Subject: Benchtop vial fillers for our regional laboratories

We run a public health service's reagent laboratories and are preparing a tender for 200 fillers a year. We need a two-axis benchtop liquid filler that doses a tray of open vials by itself, since staff now do this by hand with pipettes.

The vials are ISO 8362-1 sizes 2R and 4R, 16 ± 0.15 mm across. Some special ones of the same diameter stand up to 60 mm tall. A batch is at least 36 vials, and at 2 mL each it should take no more than a minute. Doses go up to 5 mL and must repeat within 1% at 1 mL. The liquids are water-based reagents and alcohol, sometimes pushed against 3 bar. The loaded tray holds up to 3 kg and is lifted out by hand. The moving head must carry 0.3 kg.

The filler gets a bench bay 900 mm wide and 600 mm deep, cables included, under a shelf at 450 mm. Two people must be able to lift it, so 40 kg at most. Supply is 230 V, 150 W. The room is ventilated and has no explosion zone. Benches are wiped with alcohol daily and spills happen; no liquid may reach the electrics, and no grease or dust may fall into the vials.

Staff work beside it without a guard. Nothing within reach may push a hand with more than 75 N, and one press must stop all movement. It must pass IEC 61010-1. Our own technicians will replace worn seals on site with hand tools.

We expect a mid-priced machine. Purchase price counts in the tender, but so do ten years of repairs.

We understand that you are a machining and sheet-metal shop, that moulds or dies can't be paid for at this volume, and that one fitter builds each machine.

---

**What a minute for 36 vials asks**

I start with time, because it decides how many vials I fill at once. A plunger of 20 mm has an area of 314 mm². At 8.3 mm/s it moves 2.6 mL/s. With one needle, 36 doses of 2 mL take 28 s out and 28 s to refill, and 35 moves of about 0.4 s add 14 s. That is about 70 s. Refilling during the moves would still take 55 s before valve switching, which is too close to the minute. Two needles, each with its own pump, halve the stops.

The tray has seven columns at 36.5 mm and six rows at 35 mm, so 42 pockets. The needles stand one row apart and fill it in 21 stops: 16 s out, 16 s in and 9 s of moves, about 41 s before valve switching. The pockets are 16.5 mm wide, 0.35 mm over the largest vial, with walls 6 mm deep.

The needles need 219 mm of travel in X and 140 mm in Y. I give them 240 and 180.

A third axis could dip the needles into the vials, but it would put another motor on the arm. Instead the needles stay above the necks, and their height is set by hand with a set screw each, from 33 to 57 mm above the tray. A 2R vial stands 29 mm above the tray and a 60 mm one 54 mm, so both clear. The price is that the liquid falls the full height of the vial, so one that foams must be dosed slowly.

**Reaching the vials without shaking them**

Moving the tray in Y would be simple, but it would jerk up to 3 kg of open vials at every row. An arm that slides in and out of the cabinet leaves the tray still. But its tail, at 117 mm behind the face, would need another 140 mm, and the cabinet would grow from 180 mm to about 260 mm deep. It would also draw a wet arm in among the electrics. So the arm keeps its length, travels sideways along a slot in the cabinet's face, and has a small carriage running inside it. Pleated bellows on both sides of a centre plate close the slot.

The X carriage rides on two 12 mm profile rails, 42 mm apart. If the whole moving mass of about 2.6 kg sat midway between the needles at their farthest reach, 263 mm ahead of the front rail, the front block would feel 26 × (263 + 42) / 42 = 190 N. The blocks are rated at 3.7 kN.

The arm's beam is milled 6061. In front, its section is about 20 × 21.5 mm, so I = 16,600 mm⁴. With 5 N of carriage and payload at 250 mm, it sags 5 × 250³ / (3 × 69,000 × 16,600) = 0.02 mm.

Both axes use GT2 belts on 20-tooth pulleys, 40 mm a turn. Reaching 120 mm/s in 0.1 s takes 2.6 × 1.2 = 3 N in X, plus the drag of wipers, bellows and chain. The X motor is a NEMA 23 of 1.2 N m at 2.8 A. At 1 A it would give 67 N at the belt, and with the 35 N of Y that makes 76 N in a diagonal move, just over the 75 N limit for a hand. So I set it to 0.8 A, which gives 0.34 N m, or 54 N, and 64 N in a diagonal. That also keeps the motor cool. Drivers of 4.2 A can seldom be set that low, so X has the same 2.2 A driver as Y. It is a generous frame for the work, and I accept its cost. The Y motor, a NEMA 17 set to 0.9 A, gives 35 N. It sits at the arm's rear end, inside the cabinet.

Rail, belt and carriage hang over open vials. A stainless floor of 1.5 mm closes the arm beneath them, and the carriage reaches out to the needles through a gap in the left wall.

**Three bar, but not seven**

A peristaltic pump is cheaper, but its tube wears, the dose drifts with it, and 3 bar is a lot to ask of a soft tube. I choose a plunger. A stroke of 19.1 mm gives 6 mL, so a 5 mL dose needs one stroke.

At 3 bar the plunger takes 0.3 × 314 = 94 N, and I allow about 40 N for the seal. The motor has a Tr8 × 1 screw. At 0.6 A and 21% screw efficiency it would push with about 200 N, and against a blocked needle the pressure would stop at 200 / 314 = 0.64 MPa, under the valve's 0.7. But a well-greased screw pushes harder, and at 25% that would be 235 N, or 0.75 MPa. So I set it to 0.5 A, which gives 0.12 N m. That is about 165 N at 21%, and 196 N or 0.62 MPa at 25%. The current must still be trimmed on test, and the stall has to be tested again whenever the screw is greased. The driver reports the stall, and the dose doesn't count.

The liquid meets 316 steel, zirconia, PTFE, polyethylene, FKM, polypropylene, FEP and the seal's spring. A PTFE bush guides the plunger and a spring-energised lip seal closes the chamber. Whatever passes the seal drips out through a notch under the barrel, where it can be seen. Four screws hold manifold and barrel, and with those off the seal is free to change.

**Keeping liquid away from the mains**

The pumps stand outside the cabinet on a shelf of their own, so a leak ends up on the base plate. A foam strip under the cabinet's face stops it there. Two openings in the face, under a blanking plate, leave room for rotary pump heads.

Supply and controls stand on one upright plate that faces the rear door: 24 V supply, controller, four stepper drivers and an interface board. A fan blows in high on the left, and air leaves low on the right. Base, left upright, axis plate, door and supply are earthed from a stud on the left wall, and the arm gets its earth wire through the drag chain along with the Y motor and sensor leads. A clip at each end of the chain takes the strain. 
The machine is switched on at the mains inlet. To stop it, the face has a red button with a 30 mm mushroom head that locks when struck, since a flat one is hard to find in a hurry. It holds a relay and a transistor in series, and when it is struck each of them cuts the drives, valves and fan. Turned free, it lets the fan run again, but axes, pumps and valves wait until the start button is pressed. With its plug it reaches 37 mm behind the face, and its lead turns down within 51 mm, short of the chain bracket at 60 mm. With the fan off, controller, panel, lamp and sensors still give 11 W, and I allow 9 W for the supply. Over 0.7 m² of cabinet at 5 W/m²K that warms it by 20 / 3.5 = 6 K.

**Making 200**

With no moulds or dies, the structure is milled 6061, anodised. The cabinet is 1.5 mm 304, laser-cut, bent and welded. Posts and idler parts come from bar. Guides, belts, motors, plungers, seals and valves are bought, most of them in standard sizes, which also suits ten years of spares.

One fitter builds from the base up: uprights with the wired electrical plate, X axis, carriage, then the arm from the bench. The welded cabinet slides over the bare arm from the front and is set down on its foam. Arm cover, needles, table and pumps follow. The belts are endless, so each is looped on before its idler's axle screw goes in. Changing one later means taking that screw out again.

**Against the brief**

- Batch: met, 42 vials, in about 41 s by calculation. That leaves 0.9 s a stop for valve switching.
- Vials to 60 mm: met, 3 mm under the needles.
- Dose of 5 mL: met, 6 mL a stroke.
- Repeat within 1%: to be tested. 1 mL is 637 full motor steps.
- 3 bar: to be tested at full speed. It asks about 134 N of the 165 N at stall with 0.5 A, so it may have to run slower.
- Tray 3 kg and head 0.3 kg: met. With the tray's own weight, 50 N midway between handles 342 mm apart bends the 121 × 10 mm left beside six pockets by 50 × 342 / 4 / 2,017 = 2 MPa, and 6061 yields at about 240. The head's 3 N adds 3 × 305 / 42 = 22 N to a block rated at 3.7 kN.
- Bay: met. 472 mm deep, 398 mm high, and about 770 mm wide with cable loops and mains plug.
- Mass: met by estimate. The pieces add up to about 36 kg, so the first one gets weighed.
- 230 V, 150 W: to be tested. Controls, valves and fan take 21 W; motors and losses must be added.
- 75 N: met by calculation for a steady push, 54 N in X, 35 N in Y and 64 N in a diagonal move. The first knock of the moving arm adds to that and is to be tested: if a hand gives 1 mm, 2.6 kg at 120 mm/s add about 37 N at the peak. With 54 N that passes 75 N, so speed or current must come down before release. The plungers push harder, but under covers.
- One press stops all: met for axes, pumps, valves and fan. The reach to the button is to be tested: it sits 355 mm above the bench, behind the arm, and the two tubes to the needles can cross in front of it at about that height. If they hinder the hand, they must be led elsewhere.
- Spills, alcohol wiping, grease and dust: to be tested. The bellows are fabric, and the arm keeps its gap on the left. The valve plugs and round connectors outside the cabinet aren't sealed and must be changed for sealed ones.
- IEC 61010-1: to be tested.
- Seals changed with hand tools: met, four M4 screws a pump and a 3 mm key.
- Mid price and ten years of repairs: not costed. The life of seals, lead nuts and belts must be worked out too.

There are no encoders. If an axis is pushed off its place, it must find home again.

design.py (build123d, millimetres) builds the pieces and their assembly, and ends with product, the parts list, where each made piece names the folder of its shop programs. Its other words: bodies: what moves as one, the first standing still; joins: how the copies of a body hold; joints: a tree, each at 0 in the pose drawn; stops: copies that meet at the end of a range; couples: gears, screws, belts and cables; cables: drawn only; order: each copy with the way it comes from, and how far; show: about six seconds of the product at work; slings: cloth or cord fast to two bodies; carries: the load of its use; yearly: how many are made in a year; spec: the ratings, loads, sizes and flows of such a product; drives: what moves each axis; tools: tool points with their payload; unit: two parts of one bought reducer or screw. Part 1 of 4:

FILE: design.py
"""Two-axis benchtop tray filler with two plunger pumps. Millimetres; the cabinet's face lies at y = 0."""
import math

from build123d import *


UP, DOWN, LEFT, RIGHT, FRONT, BACK = (0, 0, 1), (0, 0, -1), (-1, 0, 0), (1, 0, 0), (0, -1, 0), (0, 1, 0)
ORIGIN = (0, 0, 0)
CUT = Mode.SUBTRACT


def pair(middle, pitch):
    return middle - pitch / 2, middle + pitch / 2


def row(middle, pitch, count):
    return [middle + (k - (count - 1) / 2) * pitch for k in range(count)]


def grid(xs, ys, zs):
    """All points of a pattern; each coordinate is one value or several."""
    xs, ys, zs = [v if isinstance(v, (list, tuple)) else [v] for v in (xs, ys, zs)]
    return [(x, y, z) for x in xs for y in ys for z in zs]


def shifted(points, x=0, y=0, z=0):
    return [(a + x, b + y, c + z) for a, b, c in points]


# ---- Metric screws: ISO 261 pitch, ISO 273 clearance holes, heads (diameter, height, key)
PITCH = {3: 0.5, 4: 0.7, 5: 0.8, 6: 1}
CLEAR = {3: 3.4, 4: 4.5, 5: 5.5, 6: 6.6}
CBORE = {3: 6.5, 4: 8, 5: 10, 6: 11}
SINK = {3: 3.5, 4: 4.5, 5: 5.5, 6: 6.5}
CAP, BUTTON, FLUSH, GRUB = "ISO4762", "ISO7380", "ISO10642", "ISO4026"
HEADS = {CAP: {3: (5.5, 3, 2.5), 4: (7, 4, 3), 5: (8.5, 5, 4), 6: (10, 6, 5)},
         BUTTON: {3: (5.7, 1.65, 2), 4: (7.6, 2.2, 2.5)},
         FLUSH: {3: (6.72, 1.86, 2), 4: (8.96, 2.48, 2.5), 5: (11.2, 3.1, 3)},
         GRUB: {3: (3, 0, 1.5), 4: (4, 0, 2)}}
CLINCH = {4: (5.4, 7.9), 5: (6.4, 8.7)}  # shank and body of self-clinching nuts
WASHER = (9, 4.3, 0.8)  # ISO 7089 M4
EDGE = 0.5  # broken edges and lead-ins
SLIP = 0.06  # play of spigots and set parts, taken off the shaft
PRESS, BEARING_PRESS = 0.03, 0.01  # interference of pins and of bearings
DOWEL, SMALL_DOWEL, DOWEL_PLAY = (5, 12), (3, 8), 0.1  # ISO 2338: pressed half way into one piece, the other slips over them
PLATE = 10  # base, platform, tray, fence, shelf and uprights

# ---- Base
WIDTH, DEPTH, APRON = 600, 180, 278
BASE_R, BASE_REAR_R = 20, 3
FOOT_D, FOOT_TIP, FOOT_H, FOOT_SEAT, FOOT_INSET = 25, 20, 15, 4, 25
BASE_TOP = FOOT_H + PLATE
FOOT_XS, FOOT_YS = pair(0, WIDTH - 2 * FOOT_INSET), (FOOT_INSET - APRON, DEPTH - FOOT_INSET)
SPARE_XS, SPARE_Y = (158, 288), -36  # spare M5 holes

# ---- Table, about the middle of the tray's underside
POST_D, POST_THREAD, TABLE_POST = 12, 15, 70
POST_SEAT_D, POST_SEAT = 12.2, 1  # spot faces that centre both ends of each post
TABLE_X, TABLE_Y = -108, -145
TABLE = Pos(TABLE_X, TABLE_Y, BASE_TOP + TABLE_POST + PLATE)
PLATFORM_W, PLATFORM_L, PLATFORM_Y, CORNER_R = 362, 240, 9, 3.5
TABLE_POST_XS, TABLE_POST_YS = pair(0, 306), pair(PLATFORM_Y, 200)
TRAY_W, TRAY_L, EAR_L = 268, 220, 118
COLUMNS, ROWS, COLUMN_PITCH, ROW_PITCH = 7, 6, 36.5, 35
POCKET_D, POCKET_DEPTH, POCKET_POINT, POCKET_LEAD = 16.5, 6, 140, 0.3  # for ISO 8362-1 vials 2R and 4R, 16 +-0.15
HANDLE_D, HANDLE_SPAN, HANDLE_H, HANDLE_R, HANDLE_THREAD = 10, 100, 35, 15, 12
HANDLE_XS = pair(0, 342)
FENCE_W, FENCE_FRONT, FENCE_BACK, FENCE_PLAY, FENCE_SCREW_Y = 322, 61, 127, 0.2, 118.5
FENCE_HOLES = grid(row(0, 129, 3), FENCE_SCREW_Y, PLATE) + grid(pair(0, 295), 79, PLATE)
FENCE_LAND, FENCE_FLARE = 5.5, 15  # the left cheek opens out, so that a tray held by one handle swings free
FENCE_DOWELS = grid(pair(0, 160), FENCE_SCREW_Y, 0)

# ---- Cabinet
SKIN, TOP, TOP_R, FACE_GAP = 1.5, 398, 8, 2
FLANGE, LIP = 18, 38  # returns at the floor and round the door
SILL, SILL_Z = 14, BASE_TOP + FACE_GAP  # the face's return
GASKET_YS, GASKET_T = (3, 13), 3  # foam under that return keeps spills out of the cabinet
SLOT_XS, SLOT_ZS = (-227, 115), (177, 241)
PANEL_AT, PANEL_W, PANEL_H, PANEL_RIM, PANEL_DEEP = (-212, 0, 321), 138, 97, 4, 30
PANEL_CUT_W, PANEL_CUT_H = 121, 89
SCREEN_W, SCREEN_H, SCREEN_SEAT = 97, 54, 2
PANEL_PORT_XS, PANEL_PORT_Y, PANEL_CLAMP_XS = pair(0, 50), -28, pair(0, 80)
KEY_X, KEY_ZS, KEY_D = -122, row(323, 32, 3), 16  # start button, status lamp, stop button
KEY_RIM, KEY_CAP, KEY_CAP_L, KEY_TRAVEL, KEY_THREAD, KEY_DEEP, KEY_TAG = 2, 12, 8, 2.5, 15, 26, 7
KEY_PLUG_L, KEY_PLUG_GRIP = 11, 5
KEY_HEAD_D, KEY_HEAD_H = 30, 10  # the stop button's mushroom head
BLANK_X, BLANK_Z, BLANK_W, BLANK_H = 239.5, 280.5, 119, 215
BLANK_XS, BLANK_ZS = pair(0, 103), row(0, 99.5, 3)
HATCH, HATCH_ZS = 76, pair(0, 99.5)  # openings for rotary pump heads behind the blanking plate
FLANGE_XS, FLOOR_SCREW_YS, FLOOR_CLEAR = pair(0, 578), (30, 128), 5.8
DOOR_W, DOOR_ZS, DOOR_PULL = 596, (20, 386), 14
DOOR_SIDE_ZS, DOOR_TOP_XS, DOOR_TOP_Z = row(195, 145, 3), pair(0, 200), 368
KEYHOLE_W, KEYHOLE_EYE, KEYHOLE_L = 5, 9, 9  # the door hangs on its two top screws, which are only slackened
VENT_IN, VENT_OUT, VENT_D = (90, 315), (110, 95), 76  # air enters high on the left and leaves low on the right, past the electrics
FAN, FAN_T, FAN_PITCH, FAN_HUB = 80, 25, 71.5, 35  # standard 80 mm fan
FAN_HOLES = grid(pair(0, FAN_PITCH), pair(0, FAN_PITCH), 0)
GRILLE, GRILLE_T, GRILLE_SEAT = 104, 8, 3
INLET_Y, INLET_Z, INLET_W, INLET_H, INLET_PITCH = 145, 80, 27.5, 47.5, 40  # IEC 60320 C14 inlet
INLET_FLANGE, INLET_DEEP, INLET_TAG, INLET_TAG_XS = 3, 24, 8, row(0, 9, 3)
BOOT_DEEP, BOOT_WALL = 42, 1.5
GX_FRONT, GX_BACK, GX_RING, GX_TAIL, GX_NUT = {12: 9.5, 16: 11.5}, {12: 10, 16: 12}, 4.5, 35, 2  # GX12 and GX16 round connectors
PEDAL_Y, PEDAL_Z = 70, 70  # foot switch socket
PUMP_SOCKET_YS, PUMP_SOCKET_Z = (75, 115), 235
WALL_STUD, DOOR_STUD = (SKIN - WIDTH / 2, 135, 150), (-222, DEPTH, 85)  # earth studs
BASE_EARTH, DECK_EARTHS, BEAM_EARTH_Y = (-264, 132), [(-266, 118, 0), (192, 24, 0)], 58  # earth screws, on spots that the anodising leaves bare
LOOM_STUDS, LOOM_STUD_L, LOOM_D = [(SKIN - WIDTH / 2, 146, 215), (SKIN - WIDTH / 2, 100, 244)], 10, 12  # clips of the leads to the face
STUD_L, STUD_FLANGE, LUG_T, LUG_L, WASHER_T = 16, 1, 0.8, 18, 0.5

# ---- 12 mm miniature profile rail with long block; GT2 belt on 20-tooth pulleys; 684 bearings
RAIL_W, RAIL_H, RAIL_PITCH, RAIL_SINK = 12, 8, 25, 4.5
BLOCK_L, BLOCK_W, BLOCK_H, BLOCK_PITCH, BLOCK_THREAD = 45.4, 27, 13, 20, 3.5
BLOCK_HOLES = grid(pair(0, BLOCK_PITCH), pair(0, BLOCK_PITCH), BLOCK_H)
TOOTH_PITCH, TEETH, TOOTH_H, TOOTH_ROOT, TOOTH_TIP, BELT_BACK, BELT_LAND = 2, 20, 0.7, 1.2, 0.5, 0.38, 0.25
PITCH_R = TOOTH_PITCH * TEETH / (2 * math.pi)
BELT_OUT, BELT_IN = PITCH_R + BELT_BACK, PITCH_R - BELT_LAND
PULLEY_D, PULLEY_HUB, PULLEY_RIM = 16, 7, 1
IDLER_W, BEARING_BORE, BEARING_D, BEARING_W, INNER_RING, OUTER_RING = 13, 4, 9, 4, 5.6, 7.8
SPACER_D, SPACER_BORE, SPACER_L, COLLAR_L = 6, 4.2, IDLER_W - 2 * BEARING_W, 3.5
CLAMP_L, CLAMP_T, CLAMP_PITCH = 24, 6, 12
CLAMP_HEEL, CLAMP_TOE, BELT_ASIDE = 3, 12.5, 2.5  # from the clamp's screws to its edges and to the belt
CLAMP_STEP, CLAMP_GROOVES, GROOVE_D = 0.2 - BELT_ASIDE, row(0, TOOTH_PITCH, 12), 1.5
CLAMP_NIP = 0.15  # the belt's back is squeezed, and its teeth are wedged in the grooves, by this much
CLAMP_ROOM = BELT_BACK + BELT_LAND - CLAMP_NIP
BUFFER_D, BUFFER_L = 10, 10
# NEMA frames: side, length, hole pitch, pilot, pilot height, shaft, shaft length
NEMA = {17: (42.3, 40, 31, 22, 2, 5, 24), 23: (56.4, 56, 47.14, 38.1, 1.6, 8, 21)}
SHAFT_FLAT, NEMA_THREAD, NEMA_FLANGE, MOTOR_SOCKET = 0.5, 4.5, 5, 5
SENSOR_L, SENSOR_W, SENSOR_H, SENSOR_FOOT, SENSOR_SLOT, SENSOR_PITCH, SENSOR_PLUG_L = 25, 6, 10, 3, 5, 19, 16

# ---- X axis
X_RANGE = (-6, 234)
BEAM_X, BEAM_Z = -194, 216
DECK_XS, DECK_YS, DECK_TOP, DECK_T = (-279, 217), (2.5, 145), 174, 12
SHOULDER = 1  # of the seats for rails and beam
UPRIGHT_XS, UPRIGHT_Y, UPRIGHT_W, UPRIGHT_PITCH = (-250, 210), 72, 100, 76
UPRIGHT_H = DECK_TOP - DECK_T - BASE_TOP
UPRIGHT_TAP_Y, MAINS_CLIP_Z, UPRIGHT_EARTH_Z = 39, 43, 95  # from the middle of its foot
UPRIGHT_KEY_Y = 15  # the lower dowel stands off the middle, so that the upright fits one way only
X_RAIL_L, X_RAIL_HOLES, X_RAIL_YS = 300, 12, (38, 80)
X_RAIL_X, X_RAIL_Z = BEAM_X + sum(X_RANGE) / 2, DECK_TOP - SHOULDER
X_BUFFER_XS = pair(X_RAIL_X, X_RANGE[1] - X_RANGE[0] + BLOCK_L + BUFFER_D)
X_BUFFER_Y = X_RAIL_YS[0] + 11.5
X_BELT_Y, X_BELT_Z, X_BELT_W, X_MOTOR_X, X_IDLER_X = 108, 192.5, 10, 148, -237
X_MOUNT_L, X_MOUNT_W, X_MOUNT_T, X_MOUNT_XS, X_MOUNT_YS = 92, 60, 6, pair(0, 76), pair(0, 40)
MOTOR_WINDOW, TENSION = (64, 60), 4
IDLER_POST_D, IDLER_POST_NOSE, IDLER_POST_H = 12, 4, X_BELT_Z - IDLER_W / 2 - DECK_TOP
DECK_WAY, DECK_WAY_D = (175, 50), 20  # cable way down to the drivers

# ---- Bellows
FOLDS, FABRIC, BELLOWS_YS, BELLOWS_ZS, BELLOWS_END = 24, 0.4, (3, 15), (168.5, 250), 1.5
BELLOWS_XS = (-278, 142)  # fixed ends
TAB_Y, TAB_ZS, TAB_BACK = 20, (205, 222), 24  # screws of the end plates
GUIDE_BACK, GUIDE_PLAY = 16, 0.5
STILE_T, STILE_W, STILE_H, STILE_PITCH = 10, 20, 72, 10  # bellows posts
STILE_XS = (BELLOWS_XS[0] + BELLOWS_END + STILE_T / 2, BELLOWS_XS[1] - BELLOWS_END - STILE_T / 2)
STILE_Y = GUIDE_BACK + STILE_W / 2
TRACK_Z = DECK_TOP + STILE_H

# ---- Arm, about the beam's axis in the cabinet's face
ARM = Pos(BEAM_X, 0, BEAM_Z)
COVER, COVER_XS, COVER_YS, COVER_ZS = 1, (-14, 32), (-270, 6), (-30, 16)
COVER_HEM, COVER_NOSE = -17, 16  # lower edge of the left wall over the carriage, and its full length in front
COVER_SCREW_X, COVER_SCREW_YS = -2, (-212, -37)
FLOOR_PLAY, FLOOR_SPACER_D, FLOOR_SPACER_L = 0.4, 8, 12  # a floor closes the arm over the vials
BEAM_W, BEAM_H, BEAM_YS = 20, 30, (-266, 117)
SADDLE_XS, SADDLE_YS = (-38, 56), (23.5, 95)  # the X carriage
SADDLE_ZS = (X_RAIL_Z + BLOCK_H - BEAM_Z, SHOULDER - BEAM_H / 2)
YOKE_X, YOKE_W, YOKE_T, YOKE_ZS, YOKE_GAP, YOKE_SILL = 1, 90, 15, (-38, 25), 68, -16
YOKE_Y = SADDLE_YS[0] - YOKE_T
YOKE_SCREW_XS, YOKE_SCREW_Z = pair(YOKE_X, 50), -22.5
MASK_ZS, MASK_WINDOW, MASK_LINTEL = (-41, 28), (-27, 33), 17.5  # the centre plate
MASK_SCREW_XS, MASK_SCREW_ZS = pair(YOKE_X, 79), (-31, 18.5)
ANCHOR_T, ANCHOR_W, ANCHOR_X, ANCHOR_FRONT, ANCHOR_LOW = 2, 44, 34, 78, -37
ANCHOR_SCREW_XS, ANCHOR_SCREW_Y = (32, 48), 86
ANCHOR_Y, X_CLAMP_Z = X_BELT_Y + BELT_OUT + ANCHOR_T / 2, X_BELT_Z - X_BELT_W / 2 - BELT_ASIDE
X_SENSOR_AT = (BEAM_X + X_RANGE[0] + ANCHOR_X - ANCHOR_W / 2 + 2, ANCHOR_Y, DECK_TOP)

# ---- Y axis
Y_RANGE, HEAD_Y = (-106, 74), -119
HEAD = ARM * Pos(0, HEAD_Y, 0)
Y_RAIL_L, Y_RAIL_HOLES = 225, 9
Y_RAIL_X, Y_RAIL_Y, Y_RAIL_Z = 3, HEAD_Y + sum(Y_RANGE) / 2, COVER_ZS[0] + SKIN + FLOOR_SPACER_L + BUFFER_L
Y_BUFFER_YS = pair(Y_RAIL_Y, Y_RANGE[1] - Y_RANGE[0] + BLOCK_L + BUFFER_D)
Y_BELT_W, Y_MOTOR_Y, Y_IDLER_Y = 6, 141, -259
Y_BELT_X = BEAM_W / 2 + COLLAR_L + IDLER_W / 2
Y_MOUNT_T, Y_MOUNT_SIDE, Y_MOUNT_TONGUE, Y_MOUNT_YS = 5, 42, 18, (93, 109)
Y_CLAMP_X = Y_BELT_X + Y_BELT_W / 2 + BELT_ASIDE
SLED_T, SLED_WEB, SLED_L, SLED_LEFT, SLED_TOP = 6, 3, 44, -17, Y_RAIL_Z - BLOCK_H  # the Y carriage
HOLDER_LEFT, HOLDER_L, HOLDER_TAIL, HOLDER_ZS = -35, 50, 12, (-36, -10)
HOLDER_SCREW_YS, HOLDER_DOWEL_YS, HOLDER_SCREW_Z, NOZZLE_SCREW_Z = pair(0, 8), pair(0, 19), SLED_TOP - SLED_T / 2, -23
NOZZLE_X, NOZZLE_YS, NOZZLE_TOP = -23.5, pair(0, ROW_PITCH), -7
NOZZLE_D, NOZZLE_L, NOZZLE_TIP, NOZZLE_BORE, NOZZLE_BORE_L, NOZZLE_COLLAR_D, NOZZLE_COLLAR_T = 10, 46, 5, 2.5, 30, 11.5, 2
NEEDLE_D, NEEDLE_BORE, NEEDLE_L, NEEDLE_SEAT, NEEDLE_HOLE = 2, 1, 21, 7, 2.05
PORT_THREAD, PORT_DEPTH = 6, 8  # M6 flat-bottom fluid ports
FITTING_D, FITTING_L, FITTING_THREAD, TUBE_D = 8, 21, 4.5, 3.2  # FEP tube 3.2 x 1.6
FLAG_X, FLAG_SCREW_Y, FLAG_SCREW_ZS = -22, 31.5, (-27, -16)
FLAG_HEEL = HOLDER_L / 2  # this edge lies against the holder's shoulder, which keeps the flag level
FLAG_OUTLINE = [(FLAG_HEEL, HOLDER_ZS[0]), (37, HOLDER_ZS[0]), (37, -8), (65, -8), (65, 6), (112, 6), (112, 14), (57, 14), (57, 0), (FLAG_HEEL, 0)]
SENSOR_SPACER_L = 15
Y_SENSOR_AT = (FLAG_X - SKIN / 2, HEAD_Y + Y_RANGE[1] + FLAG_OUTLINE[5][0] - 2, SADDLE_ZS[1] + SENSOR_SPACER_L)

# ---- Drag chain for the arm's leads
CHAIN_W, CHAIN_H, CHAIN_WALL, CHAIN_R, CHAIN_PITCH, CHAIN_LINKS = 13, 10, 1.5, 28, 15, 17
CHAIN_FOOT_L, CHAIN_FOOT_W, CHAIN_Y = 14, 24, 80
CHAIN_SCREW_YS = pair(CHAIN_Y, 16)
LEDGE_XS, LEDGE_YS, LEDGE_T, LEDGE_SCREW_XS = (-125, 85), (GUIDE_BACK, CHAIN_Y + CHAIN_FOOT_W / 2), 5, (-100, 30)  # the chain shelf
LEDGE_TOP = TRACK_Z + PLATE + LEDGE_T
MAST_XS, MAST_YS, MAST_T, MAST_TOP = (-22, 10), (60, 99, 117), 2, LEDGE_TOP + 2 * CHAIN_R - BEAM_Z  # the chain bracket on the arm
MAST_SCREWS = grid(pair(0, 10), 111, BEAM_H / 2)
CHAIN_XS = (-70, BEAM_X + MAST_XS[1])  # fixed and moving end
CLIP_D, CLIP_T, CLIP_GRIP, CLIP_NECK, FEED_CLIP = 8, 1.2, 2.6, 8, (65, 41, 0)
CHAIN_CLIP_D = 5  # strain relief: a clip at each end of the chain squeezes the three leads together
# From a chain's end: the two screws of its foot, and that of the leads' clip
CHAIN_HOLES = [*grid(-CHAIN_FOOT_L / 2, CHAIN_SCREW_YS, 0), (-24, CHAIN_Y - CLIP_NECK - CHAIN_CLIP_D / 2, 0)]
# A clip on the bellows track and a tie keep the leads of buttons and lamp in front of the chain bracket's way
KEY_LEAD_D, KEY_LEAD_R, KEY_CLIP_X = 3.5, 12, -147
KEY_LEAD_Y = KEY_DEEP + KEY_PLUG_L + KEY_LEAD_R

# ---- Pump stand
STAND_POST, STAND_XS, STAND_Y = 230, (161, 291), -136.5
STAND_YS, PUMP_YS = pair(0, 105), pair(0, 80)
SHELF_X, SHELF_W, SHELF_L = 226.5, 147, 127
SHELF_Z = BASE_TOP + STAND_POST

# ---- Pump, about the plunger's axis in the gland block's face
PUMP_X, PUMP_W, PUMP_L, SOLE_T, PUMP_EDGE = 155, 44, 145, 6, 2
PUMP_Z = SHELF_Z + PLATE + SOLE_T + PUMP_W / 2
PUMPS = [Pos(PUMP_X, STAND_Y + y, PUMP_Z) for y in PUMP_YS]
PUMP_FOOT_XS, PUMP_FOOT_YS = (26, 80), pair(0, 28)
HEAD_W, BARREL_L, MANIFOLD_L = 42, 54, 33
GLAND_L, MOTOR_WALL_XS, END_WALL_XS = 20, (68, 76), (131, PUMP_L)
WALL_SCREW_XS, WALL_SCREW_YS = (14, 72, 138), pair(0, 17)
HOOD_START, HOOD_PLAY, HOOD_SCREW_XS, HOOD_SCREW_Z = 12, 0.05, (16, 135), -13
TIES = pair(0, 31)
STROKE, LEAD, SCREW_D, SCREW_L = 20, 1, 8, 46  # 19.1 of the stroke dose 6 mL
NUT_D, NUT_T, NUT_BARREL, NUT_L, NUT_CIRCLE = 22, 3.5, 10.2, 11.5, 16
NUT_HOLES = pair(0, NUT_CIRCLE * math.cos(math.radians(45)))
ROD_D, ROD_L, ROD_SEAT, ROD_YS = 5, 60, 6, pair(0, 33)
STOP_D, STOP_BORE, STOP_L = 8, 4.7, 8
SLIDER_T, SLIDER_H, FIN_T, FIN_LOW = 12, 22, 2.4, -17
SLIDER_X = MOTOR_WALL_XS[0] - STOP_L  # its rear face
PUMP_SENSOR_X = SLIDER_X - 1.5
CUP_D, CUP_L, CUP_BORE, CUP_PILOT_D, CUP_PILOT = 24, 33, 9, 10.25, 3  # the plunger holder is centred on the nut's barrel
CUP_X = SLIDER_X - SLIDER_T + CUP_PILOT
PLUNGER_D, PLUNGER_L, SHANK_D, SHANK_L = 20, 47.5, 12, 10  # at the front stops it is 2.5 short of the manifold
CHAMBER_D, SEAL_D, SEAL_L, SEAL_FLANGE = 21, 28, 5, 0.8  # the seal's flange, 1 thick when free, is nipped between barrel and bush
SEAL_GROOVE = SEAL_L - SEAL_FLANGE + 0.2  # the liquid reaches the lips
BUSH_D, BUSH_SEAT, GLAND_SPIGOT, GLAND_BORE = 32, 14, 3, 25
BUSH_L = BUSH_SEAT - GLAND_SPIGOT - SEAL_FLANGE
WEEP_W, DRAIN_D, DRAIN_XS = 4, 5.5, (26, 100)  # a leak drips out under the barrel, in sight; the drive's floor has two drains more
ORING_BORE, ORING_CORD, ORING_ROOM, MANIFOLD_SPIGOT = 22, 2, 1.55, 2
ORING_D = ORING_BORE + 2 * ORING_CORD
VALVE_X, VALVE_W, VALVE_L, VALVE_H, VALVE_SCREW_YS = -73.5, 19, 28, 64, pair(0, 20.5)
VALVE_THREAD, VALVE_SEAMS, GROMMET_H = 7, (12, 59), 4
PORT_YS, PORT_Z, PASSAGE_D, RISER_D = pair(0, 11), 14.5, 1.6, 2.5
RISER_Z = (CHAMBER_D - RISER_D) / 2
VALVE_PORTS = grid(VALVE_X, (0, *PORT_YS), HEAD_W / 2)
PORT_RING_BORE, PORT_RING_CORD, PORT_RING_D, PORT_RING_ROOM = 2, 1, 4.1, 0.8
PUMP_NOSE = -BARREL_L - MANIFOLD_L
SOCKET_Z, SOCKET_ROOM, SOCKET_WALL, LINK_L = 7, 20, 2, 24
WAY_W, WAY_DEPTH, WAY_XS = 6, 3, (61, 128)  # the sensor's lead passes under the motor

# ---- Electrical plate: upright on the uprights' front edges, facing the door; x runs to the right and y down
CHASSIS_XS, CHASSIS_H, CHASSIS_T, CHASSIS_Z = (-256, 279), 122, 5, 96
CHASSIS_AT = (0, UPRIGHT_Y - UPRIGHT_W / 2, CHASSIS_Z)
CHASSIS_SCREW_YS = pair(0, 70)
SUPPLY_X, SUPPLY_L, SUPPLY_W, SUPPLY_H, SUPPLY_EAR = -152, 159, 97, 30, 1.5
SUPPLY_HOLES, SUPPLY_POLES = [(-75, -43, 0), (75, 43, 0)], row(10, 9.5, 7)  # L, N, earth, 0 V twice, 24 V twice
POLE_X, POLE_Z = 8 - SUPPLY_L / 2, 18
BOARD_ENDS, BOARD_W, BOARD_T, BOARD_INSET, STANDOFF_D, STANDOFF_L = (-95, 75), 52, 1.6, 4, 4.2, 10
BOARD_AT = (30, -33, STANDOFF_L - CHASSIS_T)
BOARD_HOLES = grid([BOARD_ENDS[0] + BOARD_INSET, BOARD_ENDS[1] - BOARD_INSET, 0], pair(0, BOARD_W - 2 * BOARD_INSET), 0)
BOARD_PLUGS = {"supply": (-78, -18), "drives": (-14, -18), "logic": (14, -19), "controller": (44, -19), "fan": (-78, 19), "pedal": (-64, 19),
               "panel": (-22, 19), "x home": (16, 19), "y home": (16, 1), "pump 1": (48, 19), "pump 2": (48, 1)}
DIN_AT, DIN_L, DIN_SCREW_YS = (15, 27, 0), 120, pair(0, 105)  # EN 60715 rail 35 x 7.5
PLC_W, PLC_L, PLC_H, PLC_ROWS = 60, 90, 48, pair(0, 48)
DRIVER_SIZE, DRIVER_EAR = (21, 86, 55), 3.5
LEVEL = Rot(0, 0, 90)
DRIVER_PLACES = [Pos(141, 38) * LEVEL, Pos(153, 0) * LEVEL, Pos(234, 0), Pos(265, 0)]  # X, Y, pump 1, pump 2
DRIVER_HOLES = [tuple((place * Pos(0, y)).position) for place in DRIVER_PLACES for y in pair(0, DRIVER_SIZE[1] - 8)]
CHASSIS_THREADS = DRIVER_HOLES + shifted(grid(DIN_SCREW_YS, 0, 0), *DIN_AT) + shifted(SUPPLY_HOLES, SUPPLY_X)


# ---- Features. "way" points out of the face that a feature stands on or enters.
def spot(point, way=UP, x=None):
    return Plane(origin=point, x_dir=x or (BACK if way[0] else RIGHT), z_dir=way).location


def spots(way, points, *frames, x=None):
    return [frame * spot(p, way, x) for frame in frames or [Pos()] for p in points]


def block(xs, ys, zs, mode=Mode.ADD):
    with Locations((min(xs), min(ys), min(zs))):
        Box(*[abs(b - a) for a, b in (xs, ys, zs)], align=Align.MIN, mode=mode)


def boss(d, height, way=UP, points=(ORIGIN,)):
    with Locations(*spots(way, points)):
        Cylinder(d / 2, height, align=(Align.CENTER, Align.CENTER, Align.MIN))


def hole(d, depth, way=UP, points=(ORIGIN,), lead=0):
    with Locations(*spots(way, points)):
        Cylinder(d / 2, depth, align=(Align.CENTER, Align.CENTER, Align.MAX), mode=CUT)
        if lead:
            Cone(d / 2, d / 2 + lead, lead, align=(Align.CENTER, Align.CENTER, Align.MAX), mode=CUT)


def tapped(m, depth, way, points):
    """A blind thread; its core is drilled three pitches deeper."""
    hole(m, depth, way, points)
    hole(m - PITCH[m], depth + 3 * PITCH[m], way, points)


def counterbored(m, depth, way, points):
    hole(CLEAR[m], depth, way, points)
    hole(CBORE[m], SINK[m], way, points)


def countersunk(m, depth, way, points):
    hole(CLEAR[m], depth, way, points, lead=(HEADS[FLUSH][m][0] - CLEAR[m]) / 2)


def dowel_seat(size, way, points):
    """Reamed for half of a dowel's length."""
    d, length = size
    hole(d - PRESS, length / 2, way, points)
    hole(d - 0.2, length / 2 + 1, way, points)


def rim(part, axis=Axis.Z, end=-1):
    """The outer edges of a piece's end face."""
    return part.faces().filter_by(axis).sort_by(axis)[end].outer_wire().edges()


def strip(points, thickness, radius):
    """The section of a sheet that is folded along these points of its middle line."""
    with BuildLine() as middle:
        FilletPolyline(*points, radius=radius + thickness / 2)
    with BuildSketch() as section:
        trace(middle.edges(), thickness)
    return section.sketch


def turned(*points):
    """Revolves an outline of (radius, z) about Z."""
    with BuildSketch(Plane.XZ) as outline:
        Polygon(*points, align=None)
    revolve(outline.sketch, Axis.Z)


def hexagon(flats, z0, z1, mode=Mode.ADD):
    with BuildSketch(Plane.XY.offset(z0)) as outline:
        RegularPolygon(flats / 2, 6, major_radius=False)
    extrude(outline.sketch, z1 - z0, mode=mode)


# ---- Base and table
def make_base_plate():
    with BuildPart() as plate:
        block(pair(0, WIDTH), (-APRON, DEPTH), (0, PLATE))
        fillet(plate.edges().filter_by(Axis.Z).group_by(Axis.Y)[0], BASE_R)
        fillet(plate.edges().filter_by(Axis.Z).group_by(Axis.Y)[-1], BASE_REAR_R)
        chamfer(rim(plate), EDGE)
        hole(5, PLATE, DOWN, grid(FOOT_XS, FOOT_YS, 0) + grid(SPARE_XS, SPARE_Y, 0))
        hole(FLOOR_CLEAR, PLATE, DOWN, grid(FLANGE_XS, FLOOR_SCREW_YS, 0))  # ISO 273 coarse, for the welded cabinet
        hole(CBORE[5], SINK[5], DOWN, grid(FLANGE_XS, FLOOR_SCREW_YS, 0))
        hole(4, PLATE, DOWN, grid(*BASE_EARTH, 0))
        posts = shifted(grid(TABLE_POST_XS, TABLE_POST_YS, 0), TABLE_X, TABLE_Y) + shifted(grid(STAND_XS, STAND_YS, 0), y=STAND_Y)
        counterbored(6, PLATE, DOWN, posts)
        hole(POST_SEAT_D, POST_SEAT, UP, shifted(posts, z=PLATE))
        hole(DOWEL[0] + DOWEL_PLAY, PLATE, UP, grid(UPRIGHT_XS, UPRIGHT_Y + UPRIGHT_KEY_Y, PLATE), lead=EDGE)
        counterbored(6, PLATE, DOWN, grid(UPRIGHT_XS, pair(UPRIGHT_Y, UPRIGHT_PITCH), 0))
    return plate.part


def post(length):
    with BuildPart() as bar:
        boss(POST_D, length)
        chamfer(bar.edges().filter_by(GeomType.CIRCLE), EDGE)
        tapped(6, POST_THREAD, DOWN, [ORIGIN])
        tapped(6, POST_THREAD, UP, [(0, 0, length)])
    return bar.part


def make_platform_post():
    return post(TABLE_POST + 2 * POST_SEAT)


def make_pump_post():
    return post(STAND_POST + 2 * POST_SEAT)


def make_platform():
    with BuildPart() as platform:
        with BuildSketch():
            with Locations((0, PLATFORM_Y)):
                RectangleRounded(PLATFORM_W, PLATFORM_L, CORNER_R)
        extrude(amount=-PLATE)
        chamfer(rim(platform), EDGE)
        counterbored(6, PLATE, UP, grid(TABLE_POST_XS, TABLE_POST_YS, 0))
        hole(4, PLATE, UP, shifted(FENCE_HOLES, z=-PLATE))
        hole(DOWEL[0] + DOWEL_PLAY, PLATE, UP, FENCE_DOWELS, lead=EDGE)
        hole(POST_SEAT_D, POST_SEAT, DOWN, grid(TABLE_POST_XS, TABLE_POST_YS, -PLATE))
    return platform.part


def make_tray_fence():
    side, back, land = TRAY_W / 2 + FENCE_PLAY, TRAY_L / 2, TRAY_L / 2 - FENCE_LAND
    with BuildPart() as fence:
        with BuildSketch() as plan:
            with Locations((0, FENCE_FRONT)):
                Rectangle(FENCE_W, FENCE_BACK - FENCE_FRONT, align=(Align.CENTER, Align.MIN))
            Polygon((side, 0), (side, back), (-side, back), (-side, land), (-side - land * math.tan(math.radians(FENCE_FLARE)), 0), align=None, mode=CUT)
            fillet(plan.vertices(), CORNER_R)
        extrude(amount=PLATE)
        chamfer(rim(fence), EDGE)
        counterbored(4, PLATE, UP, FENCE_HOLES)
        dowel_seat(DOWEL, DOWN, FENCE_DOWELS)
    return fence.part


def make_tray():
    point = POCKET_D / 2 / math.tan(math.radians(POCKET_POINT / 2))
    pockets = grid(row(0, COLUMN_PITCH, COLUMNS), row(0, ROW_PITCH, ROWS), PLATE)
    with BuildPart() as tray:
        with BuildSketch() as plan:
            Rectangle(TRAY_W, TRAY_L)
            Rectangle(PLATFORM_W, EAR_L)
            fillet(plan.vertices(), CORNER_R)
        extrude(amount=PLATE)
        chamfer(rim(tray), EDGE)
        hole(POCKET_D, POCKET_DEPTH, UP, pockets, lead=POCKET_LEAD)
        with Locations(*spots(DOWN, shifted(pockets, z=-POCKET_DEPTH))):
            Cone(POCKET_D / 2, 0, point, align=(Align.CENTER, Align.CENTER, Align.MIN), mode=CUT)
        countersunk(5, PLATE, DOWN, grid(HANDLE_XS, pair(0, HANDLE_SPAN), 0))
    return tray.part


def make_handle():
    near, far = pair(0, HANDLE_SPAN)
    with BuildPart() as handle:
        with BuildLine():
            FilletPolyline((0, near, 0), (0, near, HANDLE_H), (0, far, HANDLE_H), (0, far, 0), radius=HANDLE_R)
        with BuildSketch():
            with Locations((0, near)):
                Circle(HANDLE_D / 2)
        sweep()
        tapped(5, HANDLE_THREAD, DOWN, grid(0, (near, far), 0))
    return handle.part


# ---- Cabinet
def make_cabinet_shell():
    front, top, back = SKIN / 2, TOP - SKIN / 2, DEPTH - SKIN / 2
    with BuildPart() as shell:
        with BuildSketch(Plane.YZ):
            add(strip([(front, SILL_Z + SILL / 2), (front, top), (back, top), (back, TOP - LIP)], SKIN, TOP_R))
            add(strip([(SILL, SILL_Z + SKIN / 2), (front, SILL_Z + SKIN / 2), (front, SILL_Z + SILL)], SKIN, SKIN))
        extrude(amount=WIDTH / 2, both=True)
        block(SLOT_XS, (0, SKIN), SLOT_ZS, CUT)
        block(pair(PANEL_AT[0], PANEL_CUT_W), (0, SKIN), pair(PANEL_AT[2], PANEL_CUT_H), CUT)
        with BuildSketch(Plane.XZ):
            with Locations(*[(BLANK_X, BLANK_Z + z) for z in HATCH_ZS]):
                RectangleRounded(HATCH, HATCH, 5)
        extrude(amount=-SKIN, mode=CUT)
        hole(KEY_D + 0.2, SKIN, FRONT, grid(KEY_X, 0, KEY_ZS))
        hole(CLINCH[5][0], SKIN, FRONT, shifted(grid(BLANK_XS, 0, BLANK_ZS), BLANK_X, 0, BLANK_Z))
        hole(CLINCH[4][0], SKIN, BACK, grid(DOOR_TOP_XS, DEPTH, DOOR_TOP_Z))
    return shell.part


def cabinet_side(vent_y, vent_z):
    """The right wall with its returns and air opening; its outer face lies at x = 0."""
    bend, step, toe = 2 * SKIN, TOP - LIP - 0.5, SILL + 1
    with BuildPart() as side:
        with BuildSketch(Plane.YZ) as wall:
            Polygon((SKIN, SILL_Z + bend), (bend, SILL_Z + SKIN), (toe, SILL_Z + SKIN), (toe, BASE_TOP + bend),
                    (DEPTH - bend, BASE_TOP + bend), (DEPTH - bend, step), (DEPTH - bend - 1, step), (DEPTH - bend - 1, step + 2),
                    (DEPTH - SKIN, step + 2), (DEPTH - SKIN, TOP - SKIN), (SKIN, TOP - SKIN), align=None)
            fillet(wall.vertices().group_by(Axis.Y)[-1], TOP_R)
        extrude(amount=-SKIN)
        with BuildSketch(Plane.XZ.offset(-toe)):
            add(strip([(-SKIN / 2, BASE_TOP + 10), (-SKIN / 2, BASE_TOP + SKIN / 2), (-FLANGE, BASE_TOP + SKIN / 2)], SKIN, SKIN))
        extrude(amount=DEPTH - FLANGE - toe, dir=BACK)
        with BuildSketch(Plane.XY.offset(step)):
            add(strip([(-SKIN / 2, DEPTH - 10), (-SKIN / 2, DEPTH - SKIN / 2), (-FLANGE, DEPTH - SKIN / 2)], SKIN, SKIN))
        extrude(amount=step - BASE_TOP - 2 * bend, dir=DOWN)
        hole(CLINCH[5][0], SKIN, DOWN, grid(FLANGE_XS[1] - WIDTH / 2, FLOOR_SCREW_YS, BASE_TOP))
        hole(CLINCH[4][0], SKIN, BACK, grid(FLANGE_XS[1] - WIDTH / 2, DEPTH, DOOR_SIDE_ZS))
        hole(VENT_D, SKIN, RIGHT, [(0, vent_y, vent_z)])
        hole(CLEAR[4], SKIN, RIGHT, grid(0, pair(vent_y, FAN_PITCH), pair(vent_z, FAN_PITCH)))
    return side.part


def make_right_side():
    with BuildPart() as side:
        add(cabinet_side(*VENT_OUT))
        hole(16.2, SKIN, RIGHT, grid(0, PUMP_SOCKET_YS, PUMP_SOCKET_Z))  # GX16 sockets
    return side.part


def make_left_side():
    with BuildPart() as side:
        add(cabinet_side(*VENT_IN))
        mirror(about=Plane.YZ, mode=Mode.REPLACE)
        block((0, SKIN), pair(INLET_Y, INLET_W), pair(INLET_Z, INLET_H), CUT)
        hole(CLEAR[3], SKIN, LEFT, grid(0, pair(INLET_Y, INLET_PITCH), INLET_Z))
        hole(16.2, SKIN, LEFT, [(0, PEDAL_Y, PEDAL_Z)])  # GX16 socket
    return side.part


def make_rear_door():
    low, top = DOOR_ZS
    with BuildPart() as door:
        with BuildSketch(Plane.YZ):  # the top edge folds outward as a pull
            add(strip([(SKIN / 2, low), (SKIN / 2, top - SKIN / 2), (DOOR_PULL, top - SKIN / 2)], SKIN, SKIN))
        extrude(amount=DOOR_W / 2, both=True)
        fillet(door.edges().filter_by(Axis.Y).group_by(Axis.Z)[0], CORNER_R)
        fillet(door.edges().filter_by(Axis.Z).group_by(Axis.Y)[-1], CORNER_R)
        with BuildSketch(Plane.XZ):
            with Locations(*[(x, DOOR_TOP_Z - KEYHOLE_L) for x in DOOR_TOP_XS]):
                Circle(KEYHOLE_EYE / 2)
                with Locations((0, KEYHOLE_L / 2)):
                    SlotCenterToCenter(KEYHOLE_L, KEYHOLE_W, rotation=90)
        extrude(amount=-SKIN, mode=CUT)
        hole(CLEAR[5], SKIN, FRONT, grid(FLANGE_XS, 0, DOOR_SIDE_ZS))  # oversize, for the welded cabinet
    return door.part


def make_blanking_plate():
    with BuildPart() as plate:
        with BuildSketch(Plane.XZ):
            RectangleRounded(BLANK_W, BLANK_H, CORNER_R)
        extrude(amount=SKIN)
        hole(CLEAR[5], SKIN, BACK, grid(BLANK_XS, 0, BLANK_ZS))
    return plate.part


# ---- X axis
def make_upright():
    with BuildPart() as upright:
        with BuildSketch(Plane.YZ):
            with Locations((0, UPRIGHT_H / 2)):
                Rectangle(UPRIGHT_W, UPRIGHT_H)
                RectangleRounded(UPRIGHT_W - 44, UPRIGHT_H - 40, 10, mode=CUT)  # cable and air way
        extrude(amount=PLATE / 2, both=True)
        tapped(6, POST_THREAD, DOWN, grid(0, pair(0, UPRIGHT_PITCH), 0))
        tapped(6, POST_THREAD, UP, grid(0, pair(0, UPRIGHT_PITCH), UPRIGHT_H))
        dowel_seat(DOWEL, DOWN, [(0, UPRIGHT_KEY_Y, 0)])
        dowel_seat(DOWEL, UP, [(0, 0, UPRIGHT_H)])
        tapped(4, 9, FRONT, shifted(grid(0, -UPRIGHT_W / 2, CHASSIS_SCREW_YS), z=CHASSIS_Z - BASE_TOP))
        hole(4, PLATE, RIGHT, grid(PLATE / 2, UPRIGHT_TAP_Y, (MAINS_CLIP_Z, UPRIGHT_EARTH_Z)))
    return upright.part


def make_axis_plate():
    seat = X_RAIL_YS[0] - RAIL_W / 2, X_RAIL_YS[1] + RAIL_W / 2 + 1  # the front rail lies at the shoulder, the rear one floats
    with BuildPart() as deck:
        block(DECK_XS, DECK_YS, (-DECK_T, 0))
        block(DECK_XS, (0, GUIDE_BACK), (BELLOWS_ZS[0] - GUIDE_PLAY - DECK_TOP, 0), CUT)
        with BuildSketch():
            with Locations((X_RAIL_X, sum(seat) / 2)):
                RectangleRounded(X_RAIL_L + 16, seat[1] - seat[0], 7)
        extrude(amount=-SHOULDER, mode=CUT)
        with BuildSketch():
            with Locations((X_MOTOR_X, X_BELT_Y)):
                RectangleRounded(*MOTOR_WINDOW, 7)
        extrude(amount=-DECK_T, mode=CUT)
        for way, z in ((UP, 0), (DOWN, -DECK_T)):
            hole(DECK_WAY_D, DECK_T, way, grid(*DECK_WAY, z), lead=EDGE)
        tapped(3, 6, UP, grid(row(X_RAIL_X, RAIL_PITCH, X_RAIL_HOLES), X_RAIL_YS, -SHOULDER))
        tapped(3, 6, UP, grid(X_SENSOR_AT[0], pair(X_SENSOR_AT[1], SENSOR_PITCH), 0))
        hole(4, DECK_T, UP, grid(X_BUFFER_XS, X_BUFFER_Y, 0) + [(X_IDLER_X, X_BELT_Y, 0), *DECK_EARTHS])
        hole(4, DECK_T, UP, shifted(grid(X_MOUNT_XS, X_MOUNT_YS, 0), X_MOTOR_X, X_BELT_Y))
        counterbored(6, DECK_T, UP, grid(UPRIGHT_XS, pair(UPRIGHT_Y, UPRIGHT_PITCH), 0))
        hole(DOWEL[0] + DOWEL_PLAY, DECK_T, DOWN, grid(UPRIGHT_XS, UPRIGHT_Y, -DECK_T), lead=EDGE)
        hole(CLEAR[4], DECK_T, UP, grid(STILE_XS, pair(STILE_Y, STILE_PITCH), 0))
    return deck.part


def make_x_motor_plate():
    _, _, pitch, pilot, *_ = NEMA[23]
    with BuildPart() as plate:
        with BuildSketch():
            RectangleRounded(X_MOUNT_L, X_MOUNT_W, CORNER_R)
            with Locations(*grid(X_MOUNT_XS, X_MOUNT_YS, 0)):
                SlotCenterToCenter(TENSION, CLEAR[4], mode=CUT)
        extrude(amount=X_MOUNT_T)
        hole(pilot + 0.1, X_MOUNT_T, DOWN, lead=EDGE)  # NEMA 23 face
        hole(4, X_MOUNT_T, DOWN, grid(pair(0, pitch), pair(0, pitch), 0))
    return plate.part


def make_idler_post():
    bore, nose = SPACER_BORE / 2, INNER_RING / 2
    with BuildPart() as pillar:
        turned((bore, 0), (IDLER_POST_D / 2, 0), (IDLER_POST_D / 2, IDLER_POST_H - IDLER_POST_NOSE), (nose, IDLER_POST_H), (bore, IDLER_POST_H))
    return pillar.part


def spacer(length):
    with BuildPart() as tube:
        boss(SPACER_D, length)
        hole(SPACER_BORE, length, DOWN)
    return tube.part


def make_idler_spacer():
    return spacer(SPACER_L)


def make_idler_collar():
    return spacer(COLLAR_L)


def make_buffer_core():
    return spacer(BUFFER_L)


def make_belt_clamp():
    with BuildPart() as clamp:
        block(pair(0, CLAMP_L + EDGE), (-CLAMP_TOE, CLAMP_HEEL), (-CLAMP_T, 0))
        block(pair(0, CLAMP_L + EDGE), (-CLAMP_TOE, CLAMP_STEP), (-CLAMP_ROOM, 0), CUT)
        with BuildSketch(Plane.XZ):  # twelve GT2 teeth
            with Locations(*[(x, 0) for x in CLAMP_GROOVES]):
                SlotCenterToCenter(2 * CLAMP_ROOM, GROOVE_D, rotation=90)
        extrude(amount=CLAMP_TOE, both=True, mode=CUT)
        hole(3, CLAMP_T, UP, grid(pair(0, CLAMP_PITCH), 0, 0))
    return clamp.part


def make_x_carriage():
    low, top = SADDLE_ZS
    with BuildPart() as saddle:
        block(SADDLE_XS, SADDLE_YS, SADDLE_ZS)
        block(pair(0, BEAM_W + 0.1), SADDLE_YS, (top - SHOULDER, top), CUT)  # squares the beam
        screws = grid(pair(0, BLOCK_PITCH), [y for rail in X_RAIL_YS for y in pair(rail, BLOCK_PITCH)], top)
        hole(CLEAR[3], top - low, UP, screws)
        hole(CBORE[3], top - low - 5, UP, screws)
        hole(5, top - low, UP, grid(0, X_RAIL_YS, top))
        tapped(4, 8, UP, grid(ANCHOR_SCREW_XS, ANCHOR_SCREW_Y, top))
        tapped(3, 8, UP, grid(pair(Y_SENSOR_AT[0], SENSOR_PITCH), Y_SENSOR_AT[1], top))
        tapped(4, 11, FRONT, grid(YOKE_SCREW_XS, SADDLE_YS[0], YOKE_SCREW_Z))
    return saddle.part


def make_belt_anchor():
    top = SADDLE_ZS[1] + ANCHOR_T / 2
    with BuildPart() as anchor:  # its lower edge is the X home flag
        with BuildSketch(Plane.YZ.offset(ANCHOR_X)):
            add(strip([(ANCHOR_FRONT, top), (ANCHOR_Y, top), (ANCHOR_Y, ANCHOR_LOW)], ANCHOR_T, ANCHOR_T))
        extrude(amount=ANCHOR_W / 2, both=True)
        hole(CLEAR[4], ANCHOR_T, DOWN, grid(ANCHOR_SCREW_XS, ANCHOR_SCREW_Y, SADDLE_ZS[1]))
        hole(CLEAR[3], ANCHOR_T, BACK, grid(pair(ANCHOR_X, CLAMP_PITCH), ANCHOR_Y + ANCHOR_T / 2, X_CLAMP_Z - BEAM_Z))
    return anchor.part


def make_bellows_yoke():
    left, right = pair(YOKE_X, YOKE_W)
    with BuildPart() as yoke:
        with BuildSketch(Plane.XZ.offset(-YOKE_Y)):
            with Locations((YOKE_X, YOKE_ZS[0])):
                Rectangle(YOKE_W, YOKE_ZS[1] - YOKE_ZS[0], align=(Align.CENTER, Align.MIN))
            with Locations((YOKE_X, YOKE_SILL)):
                RectangleRounded(YOKE_GAP, YOKE_GAP, 6.5, align=(Align.CENTER, Align.MIN), mode=CUT)
        extrude(amount=-YOKE_T)
        counterbored(4, YOKE_T, FRONT, grid(YOKE_SCREW_XS, YOKE_Y, YOKE_SCREW_Z))
        tapped(4, 8, FRONT, grid(MASK_SCREW_XS, YOKE_Y, MASK_SCREW_ZS))
        tapped(3, 6, LEFT, shifted(grid(left, TAB_Y, TAB_ZS), z=-BEAM_Z))
        tapped(3, 6, RIGHT, shifted(grid(right, TAB_Y, TAB_ZS), z=-BEAM_Z))
    return yoke.part


def make_centre_plate():
    with BuildPart() as plate:
        block(pair(YOKE_X, YOKE_W), (YOKE_Y - SKIN, YOKE_Y), MASK_ZS)
        block(MASK_WINDOW, (YOKE_Y - SKIN, YOKE_Y), (MASK_ZS[0], MASK_LINTEL), CUT)
        hole(CLEAR[4], SKIN, BACK, grid(MASK_SCREW_XS, YOKE_Y, MASK_SCREW_ZS))
    return plate.part


def make_bellows_post():
    with BuildPart() as stile:
        block(pair(0, STILE_T), pair(0, STILE_W), (0, STILE_H))
        tapped(4, 9.5, DOWN, grid(0, pair(0, STILE_PITCH), 0))
        tapped(4, 9.5, UP, grid(0, pair(0, STILE_PITCH), STILE_H))
        hole(3, STILE_T, RIGHT, shifted(grid(STILE_T / 2, TAB_Y, TAB_ZS), 0, -STILE_Y, -DECK_TOP))
    return stile.part


def make_bellows_track():
    with BuildPart() as track:
        block(BELLOWS_XS, (DECK_YS[0], GUIDE_BACK + STILE_W), (0, PLATE))
        block(BELLOWS_XS, (0, GUIDE_BACK), (0, BELLOWS_ZS[1] + GUIDE_PLAY - TRACK_Z), CUT)
        hole(CLEAR[4], PLATE, DOWN, grid(STILE_XS, pair(STILE_Y, STILE_PITCH), 0))
        hole(4, PLATE, DOWN, grid((KEY_CLIP_X, *LEDGE_SCREW_XS), STILE_Y, 0))
    return track.part


def make_chain_shelf():
    with BuildPart() as ledge:
        block(LEDGE_XS, LEDGE_YS, (-LEDGE_T, 0))
        fillet(ledge.edges().filter_by(Axis.Z), CORNER_R)
        hole(CLEAR[4], LEDGE_T, UP, grid(LEDGE_SCREW_XS, STILE_Y, 0))
        hole(4, LEDGE_T, UP, [*shifted(CHAIN_HOLES, CHAIN_XS[0]), FEED_CLIP])
    return ledge.part


def make_chain_bracket():
    (front, web, back), low, top = MAST_YS, (BEAM_H + MAST_T) / 2, MAST_TOP - MAST_T / 2
    with BuildPart() as mast:
        with BuildSketch(Plane.YZ.offset(MAST_XS[0])):
            add(strip([(back, low), (web, low), (web, top), (front, top)], MAST_T, MAST_T))
        extrude(amount=MAST_XS[1] - MAST_XS[0], dir=RIGHT)
        hole(CLEAR[4], MAST_T, DOWN, MAST_SCREWS)
        hole(CLINCH[4][0], MAST_T, UP, shifted(CHAIN_HOLES, MAST_XS[1], 0, MAST_TOP))
    return mast.part


# ---- Arm and Y axis
def make_arm_beam():
    top = BEAM_H / 2
    with BuildPart() as beam:
        block(pair(0, BEAM_W), BEAM_YS, (-top, top))
        block(pair(0, BEAM_W), (BEAM_YS[0], 0), (-top, Y_RAIL_Z - SHOULDER), CUT)  # room for the carriage over the floor
        with BuildSketch(Plane.XY.offset(Y_RAIL_Z - SHOULDER)):  # rail seat with its shoulder
            with Locations((Y_RAIL_X - RAIL_W / 2, 0)):
                RectangleRounded(2 * BEAM_W, -2 * BEAM_YS[0], 7, align=(Align.MIN, Align.MAX))
        extrude(amount=SHOULDER, mode=CUT)
        tapped(3, 6, DOWN, grid(Y_RAIL_X, row(Y_RAIL_Y, RAIL_PITCH, Y_RAIL_HOLES), Y_RAIL_Z))
        tapped(4, 8, DOWN, grid(Y_RAIL_X, Y_BUFFER_YS, Y_RAIL_Z))
        counterbored(5, BEAM_H, UP, grid(0, X_RAIL_YS, top))
        tapped(3, 6, UP, grid(COVER_SCREW_X, COVER_SCREW_YS, top))
        tapped(4, 7.5, UP, MAST_SCREWS)
        tapped(4, 8, UP, [(0, BEAM_EARTH_Y, top)])
        tapped(4, 10, RIGHT, grid(BEAM_W / 2, (Y_IDLER_Y, *Y_MOUNT_YS), 0))
    return beam.part


def make_arm_cover():
    (left, right), (front, back), (low, top), half = COVER_XS, COVER_YS, COVER_ZS, COVER / 2
    with BuildPart() as cover:
        with BuildSketch(Plane.XZ.offset(-back)):
            add(strip([(left + half, low), (left + half, top - half), (right - half, top - half), (right - half, low)], COVER, COVER))
        extrude(amount=back - front - COVER, dir=FRONT)
        block((left, left + COVER), (front + COVER_NOSE, back), (low, COVER_HEM), CUT)  # the carriage reaches out here
        hole(CLEAR[3], COVER, UP, grid(COVER_SCREW_X, COVER_SCREW_YS, top))
    return cover.part


def make_arm_end():
    """Welded to the cover, and ground flush."""
    with BuildPart() as end:
        block(COVER_XS, (0, COVER), COVER_ZS)
        fillet(end.edges().filter_by(Axis.Y).group_by(Axis.Z)[-1], 2 * COVER)
    return end.part


def make_arm_floor():
    (left, right), (front, back), inset = COVER_XS, COVER_YS, COVER + FLOOR_PLAY
    with BuildPart() as floor:
        block((left + inset, right - inset), (front + inset, back), (0, SKIN))
        fillet(floor.edges().filter_by(Axis.Z), 1)
        hole(CLEAR[4], SKIN, DOWN, grid(Y_RAIL_X, Y_BUFFER_YS, 0))
    return floor.part

def make_y_motor_plate():
    _, _, pitch, pilot, *_ = NEMA[17]
    slots = [(y - Y_MOTOR_Y, 0) for y in Y_MOUNT_YS]
    with BuildPart() as plate:
        with BuildSketch() as outline:
            Rectangle(Y_MOUNT_SIDE, Y_MOUNT_SIDE)
            Rectangle(9 - slots[0][0], Y_MOUNT_TONGUE, align=(Align.MAX, Align.CENTER))
            fillet(outline.vertices(), CORNER_R)
            with Locations(*slots):
                SlotCenterToCenter(TENSION, CLEAR[4], mode=CUT)
        extrude(amount=Y_MOUNT_T)
        hole(pilot + 0.1, Y_MOUNT_T, DOWN, lead=EDGE)  # NEMA 17 face
        hole(CLEAR[3], Y_MOUNT_T, DOWN, grid(pair(0, pitch), pair(0, pitch), 0))
    return plate.part


def make_y_carriage():
    low = SLED_TOP - SLED_T
    with BuildPart() as sled:
        block((SLED_LEFT, Y_CLAMP_X + CLAMP_HEEL), pair(0, SLED_L), (low, SLED_TOP))
        block((Y_BELT_X - Y_BELT_W / 2, Y_CLAMP_X + CLAMP_HEEL), pair(0, SLED_L), (SLED_TOP, -BELT_OUT))  # the belt's back lies on this
        screws = grid(pair(Y_RAIL_X, BLOCK_PITCH), pair(0, BLOCK_PITCH), low)
        hole(CLEAR[3], SLED_T, DOWN, screws)
        hole(CBORE[3], SLED_T - SLED_WEB, DOWN, screws)
        block((Y_CLAMP_X - 3.5, Y_CLAMP_X + CLAMP_HEEL), pair(0, SLED_L), (low, low + SINK[3]), CUT)
        hole(CLEAR[3], -BELT_OUT - low, DOWN, grid(Y_CLAMP_X, pair(0, CLAMP_PITCH), low))
        tapped(3, 6.5, LEFT, grid(SLED_LEFT, HOLDER_SCREW_YS, HOLDER_SCREW_Z))
        dowel_seat(SMALL_DOWEL, LEFT, grid(SLED_LEFT, HOLDER_DOWEL_YS, HOLDER_SCREW_Z))
    return sled.part


def make_needle_holder():
    low, top = HOLDER_ZS
    with BuildPart() as holder:
        block((HOLDER_LEFT, SLED_LEFT), pair(0, HOLDER_L), HOLDER_ZS)
        block((FLAG_X, SLED_LEFT), (0, HOLDER_L / 2 + HOLDER_TAIL), HOLDER_ZS)
        hole(NOZZLE_D, top - low, UP, grid(NOZZLE_X, NOZZLE_YS, top), lead=EDGE)
        hole(4, NOZZLE_X - HOLDER_LEFT, LEFT, grid(HOLDER_LEFT, NOZZLE_YS, NOZZLE_SCREW_Z))
        counterbored(3, SLED_LEFT - HOLDER_LEFT, LEFT, grid(HOLDER_LEFT, HOLDER_SCREW_YS, HOLDER_SCREW_Z))
        hole(SMALL_DOWEL[0] + DOWEL_PLAY, SMALL_DOWEL[1] / 2 + 1, RIGHT, grid(SLED_LEFT, HOLDER_DOWEL_YS, HOLDER_SCREW_Z), lead=EDGE)
        hole(3, SLED_LEFT - FLAG_X, LEFT, grid(FLAG_X, FLAG_SCREW_Y, FLAG_SCREW_ZS))
    return holder.part


def make_home_flag():
    with BuildPart() as flag:
        with BuildSketch(Plane.YZ) as outline:
            Polygon(*FLAG_OUTLINE, align=None)
            fillet(outline.vertices(), 1)
        extrude(amount=-SKIN)
        hole(CLEAR[3], SKIN, RIGHT, grid(0, FLAG_SCREW_Y, FLAG_SCREW_ZS))
    return flag.part
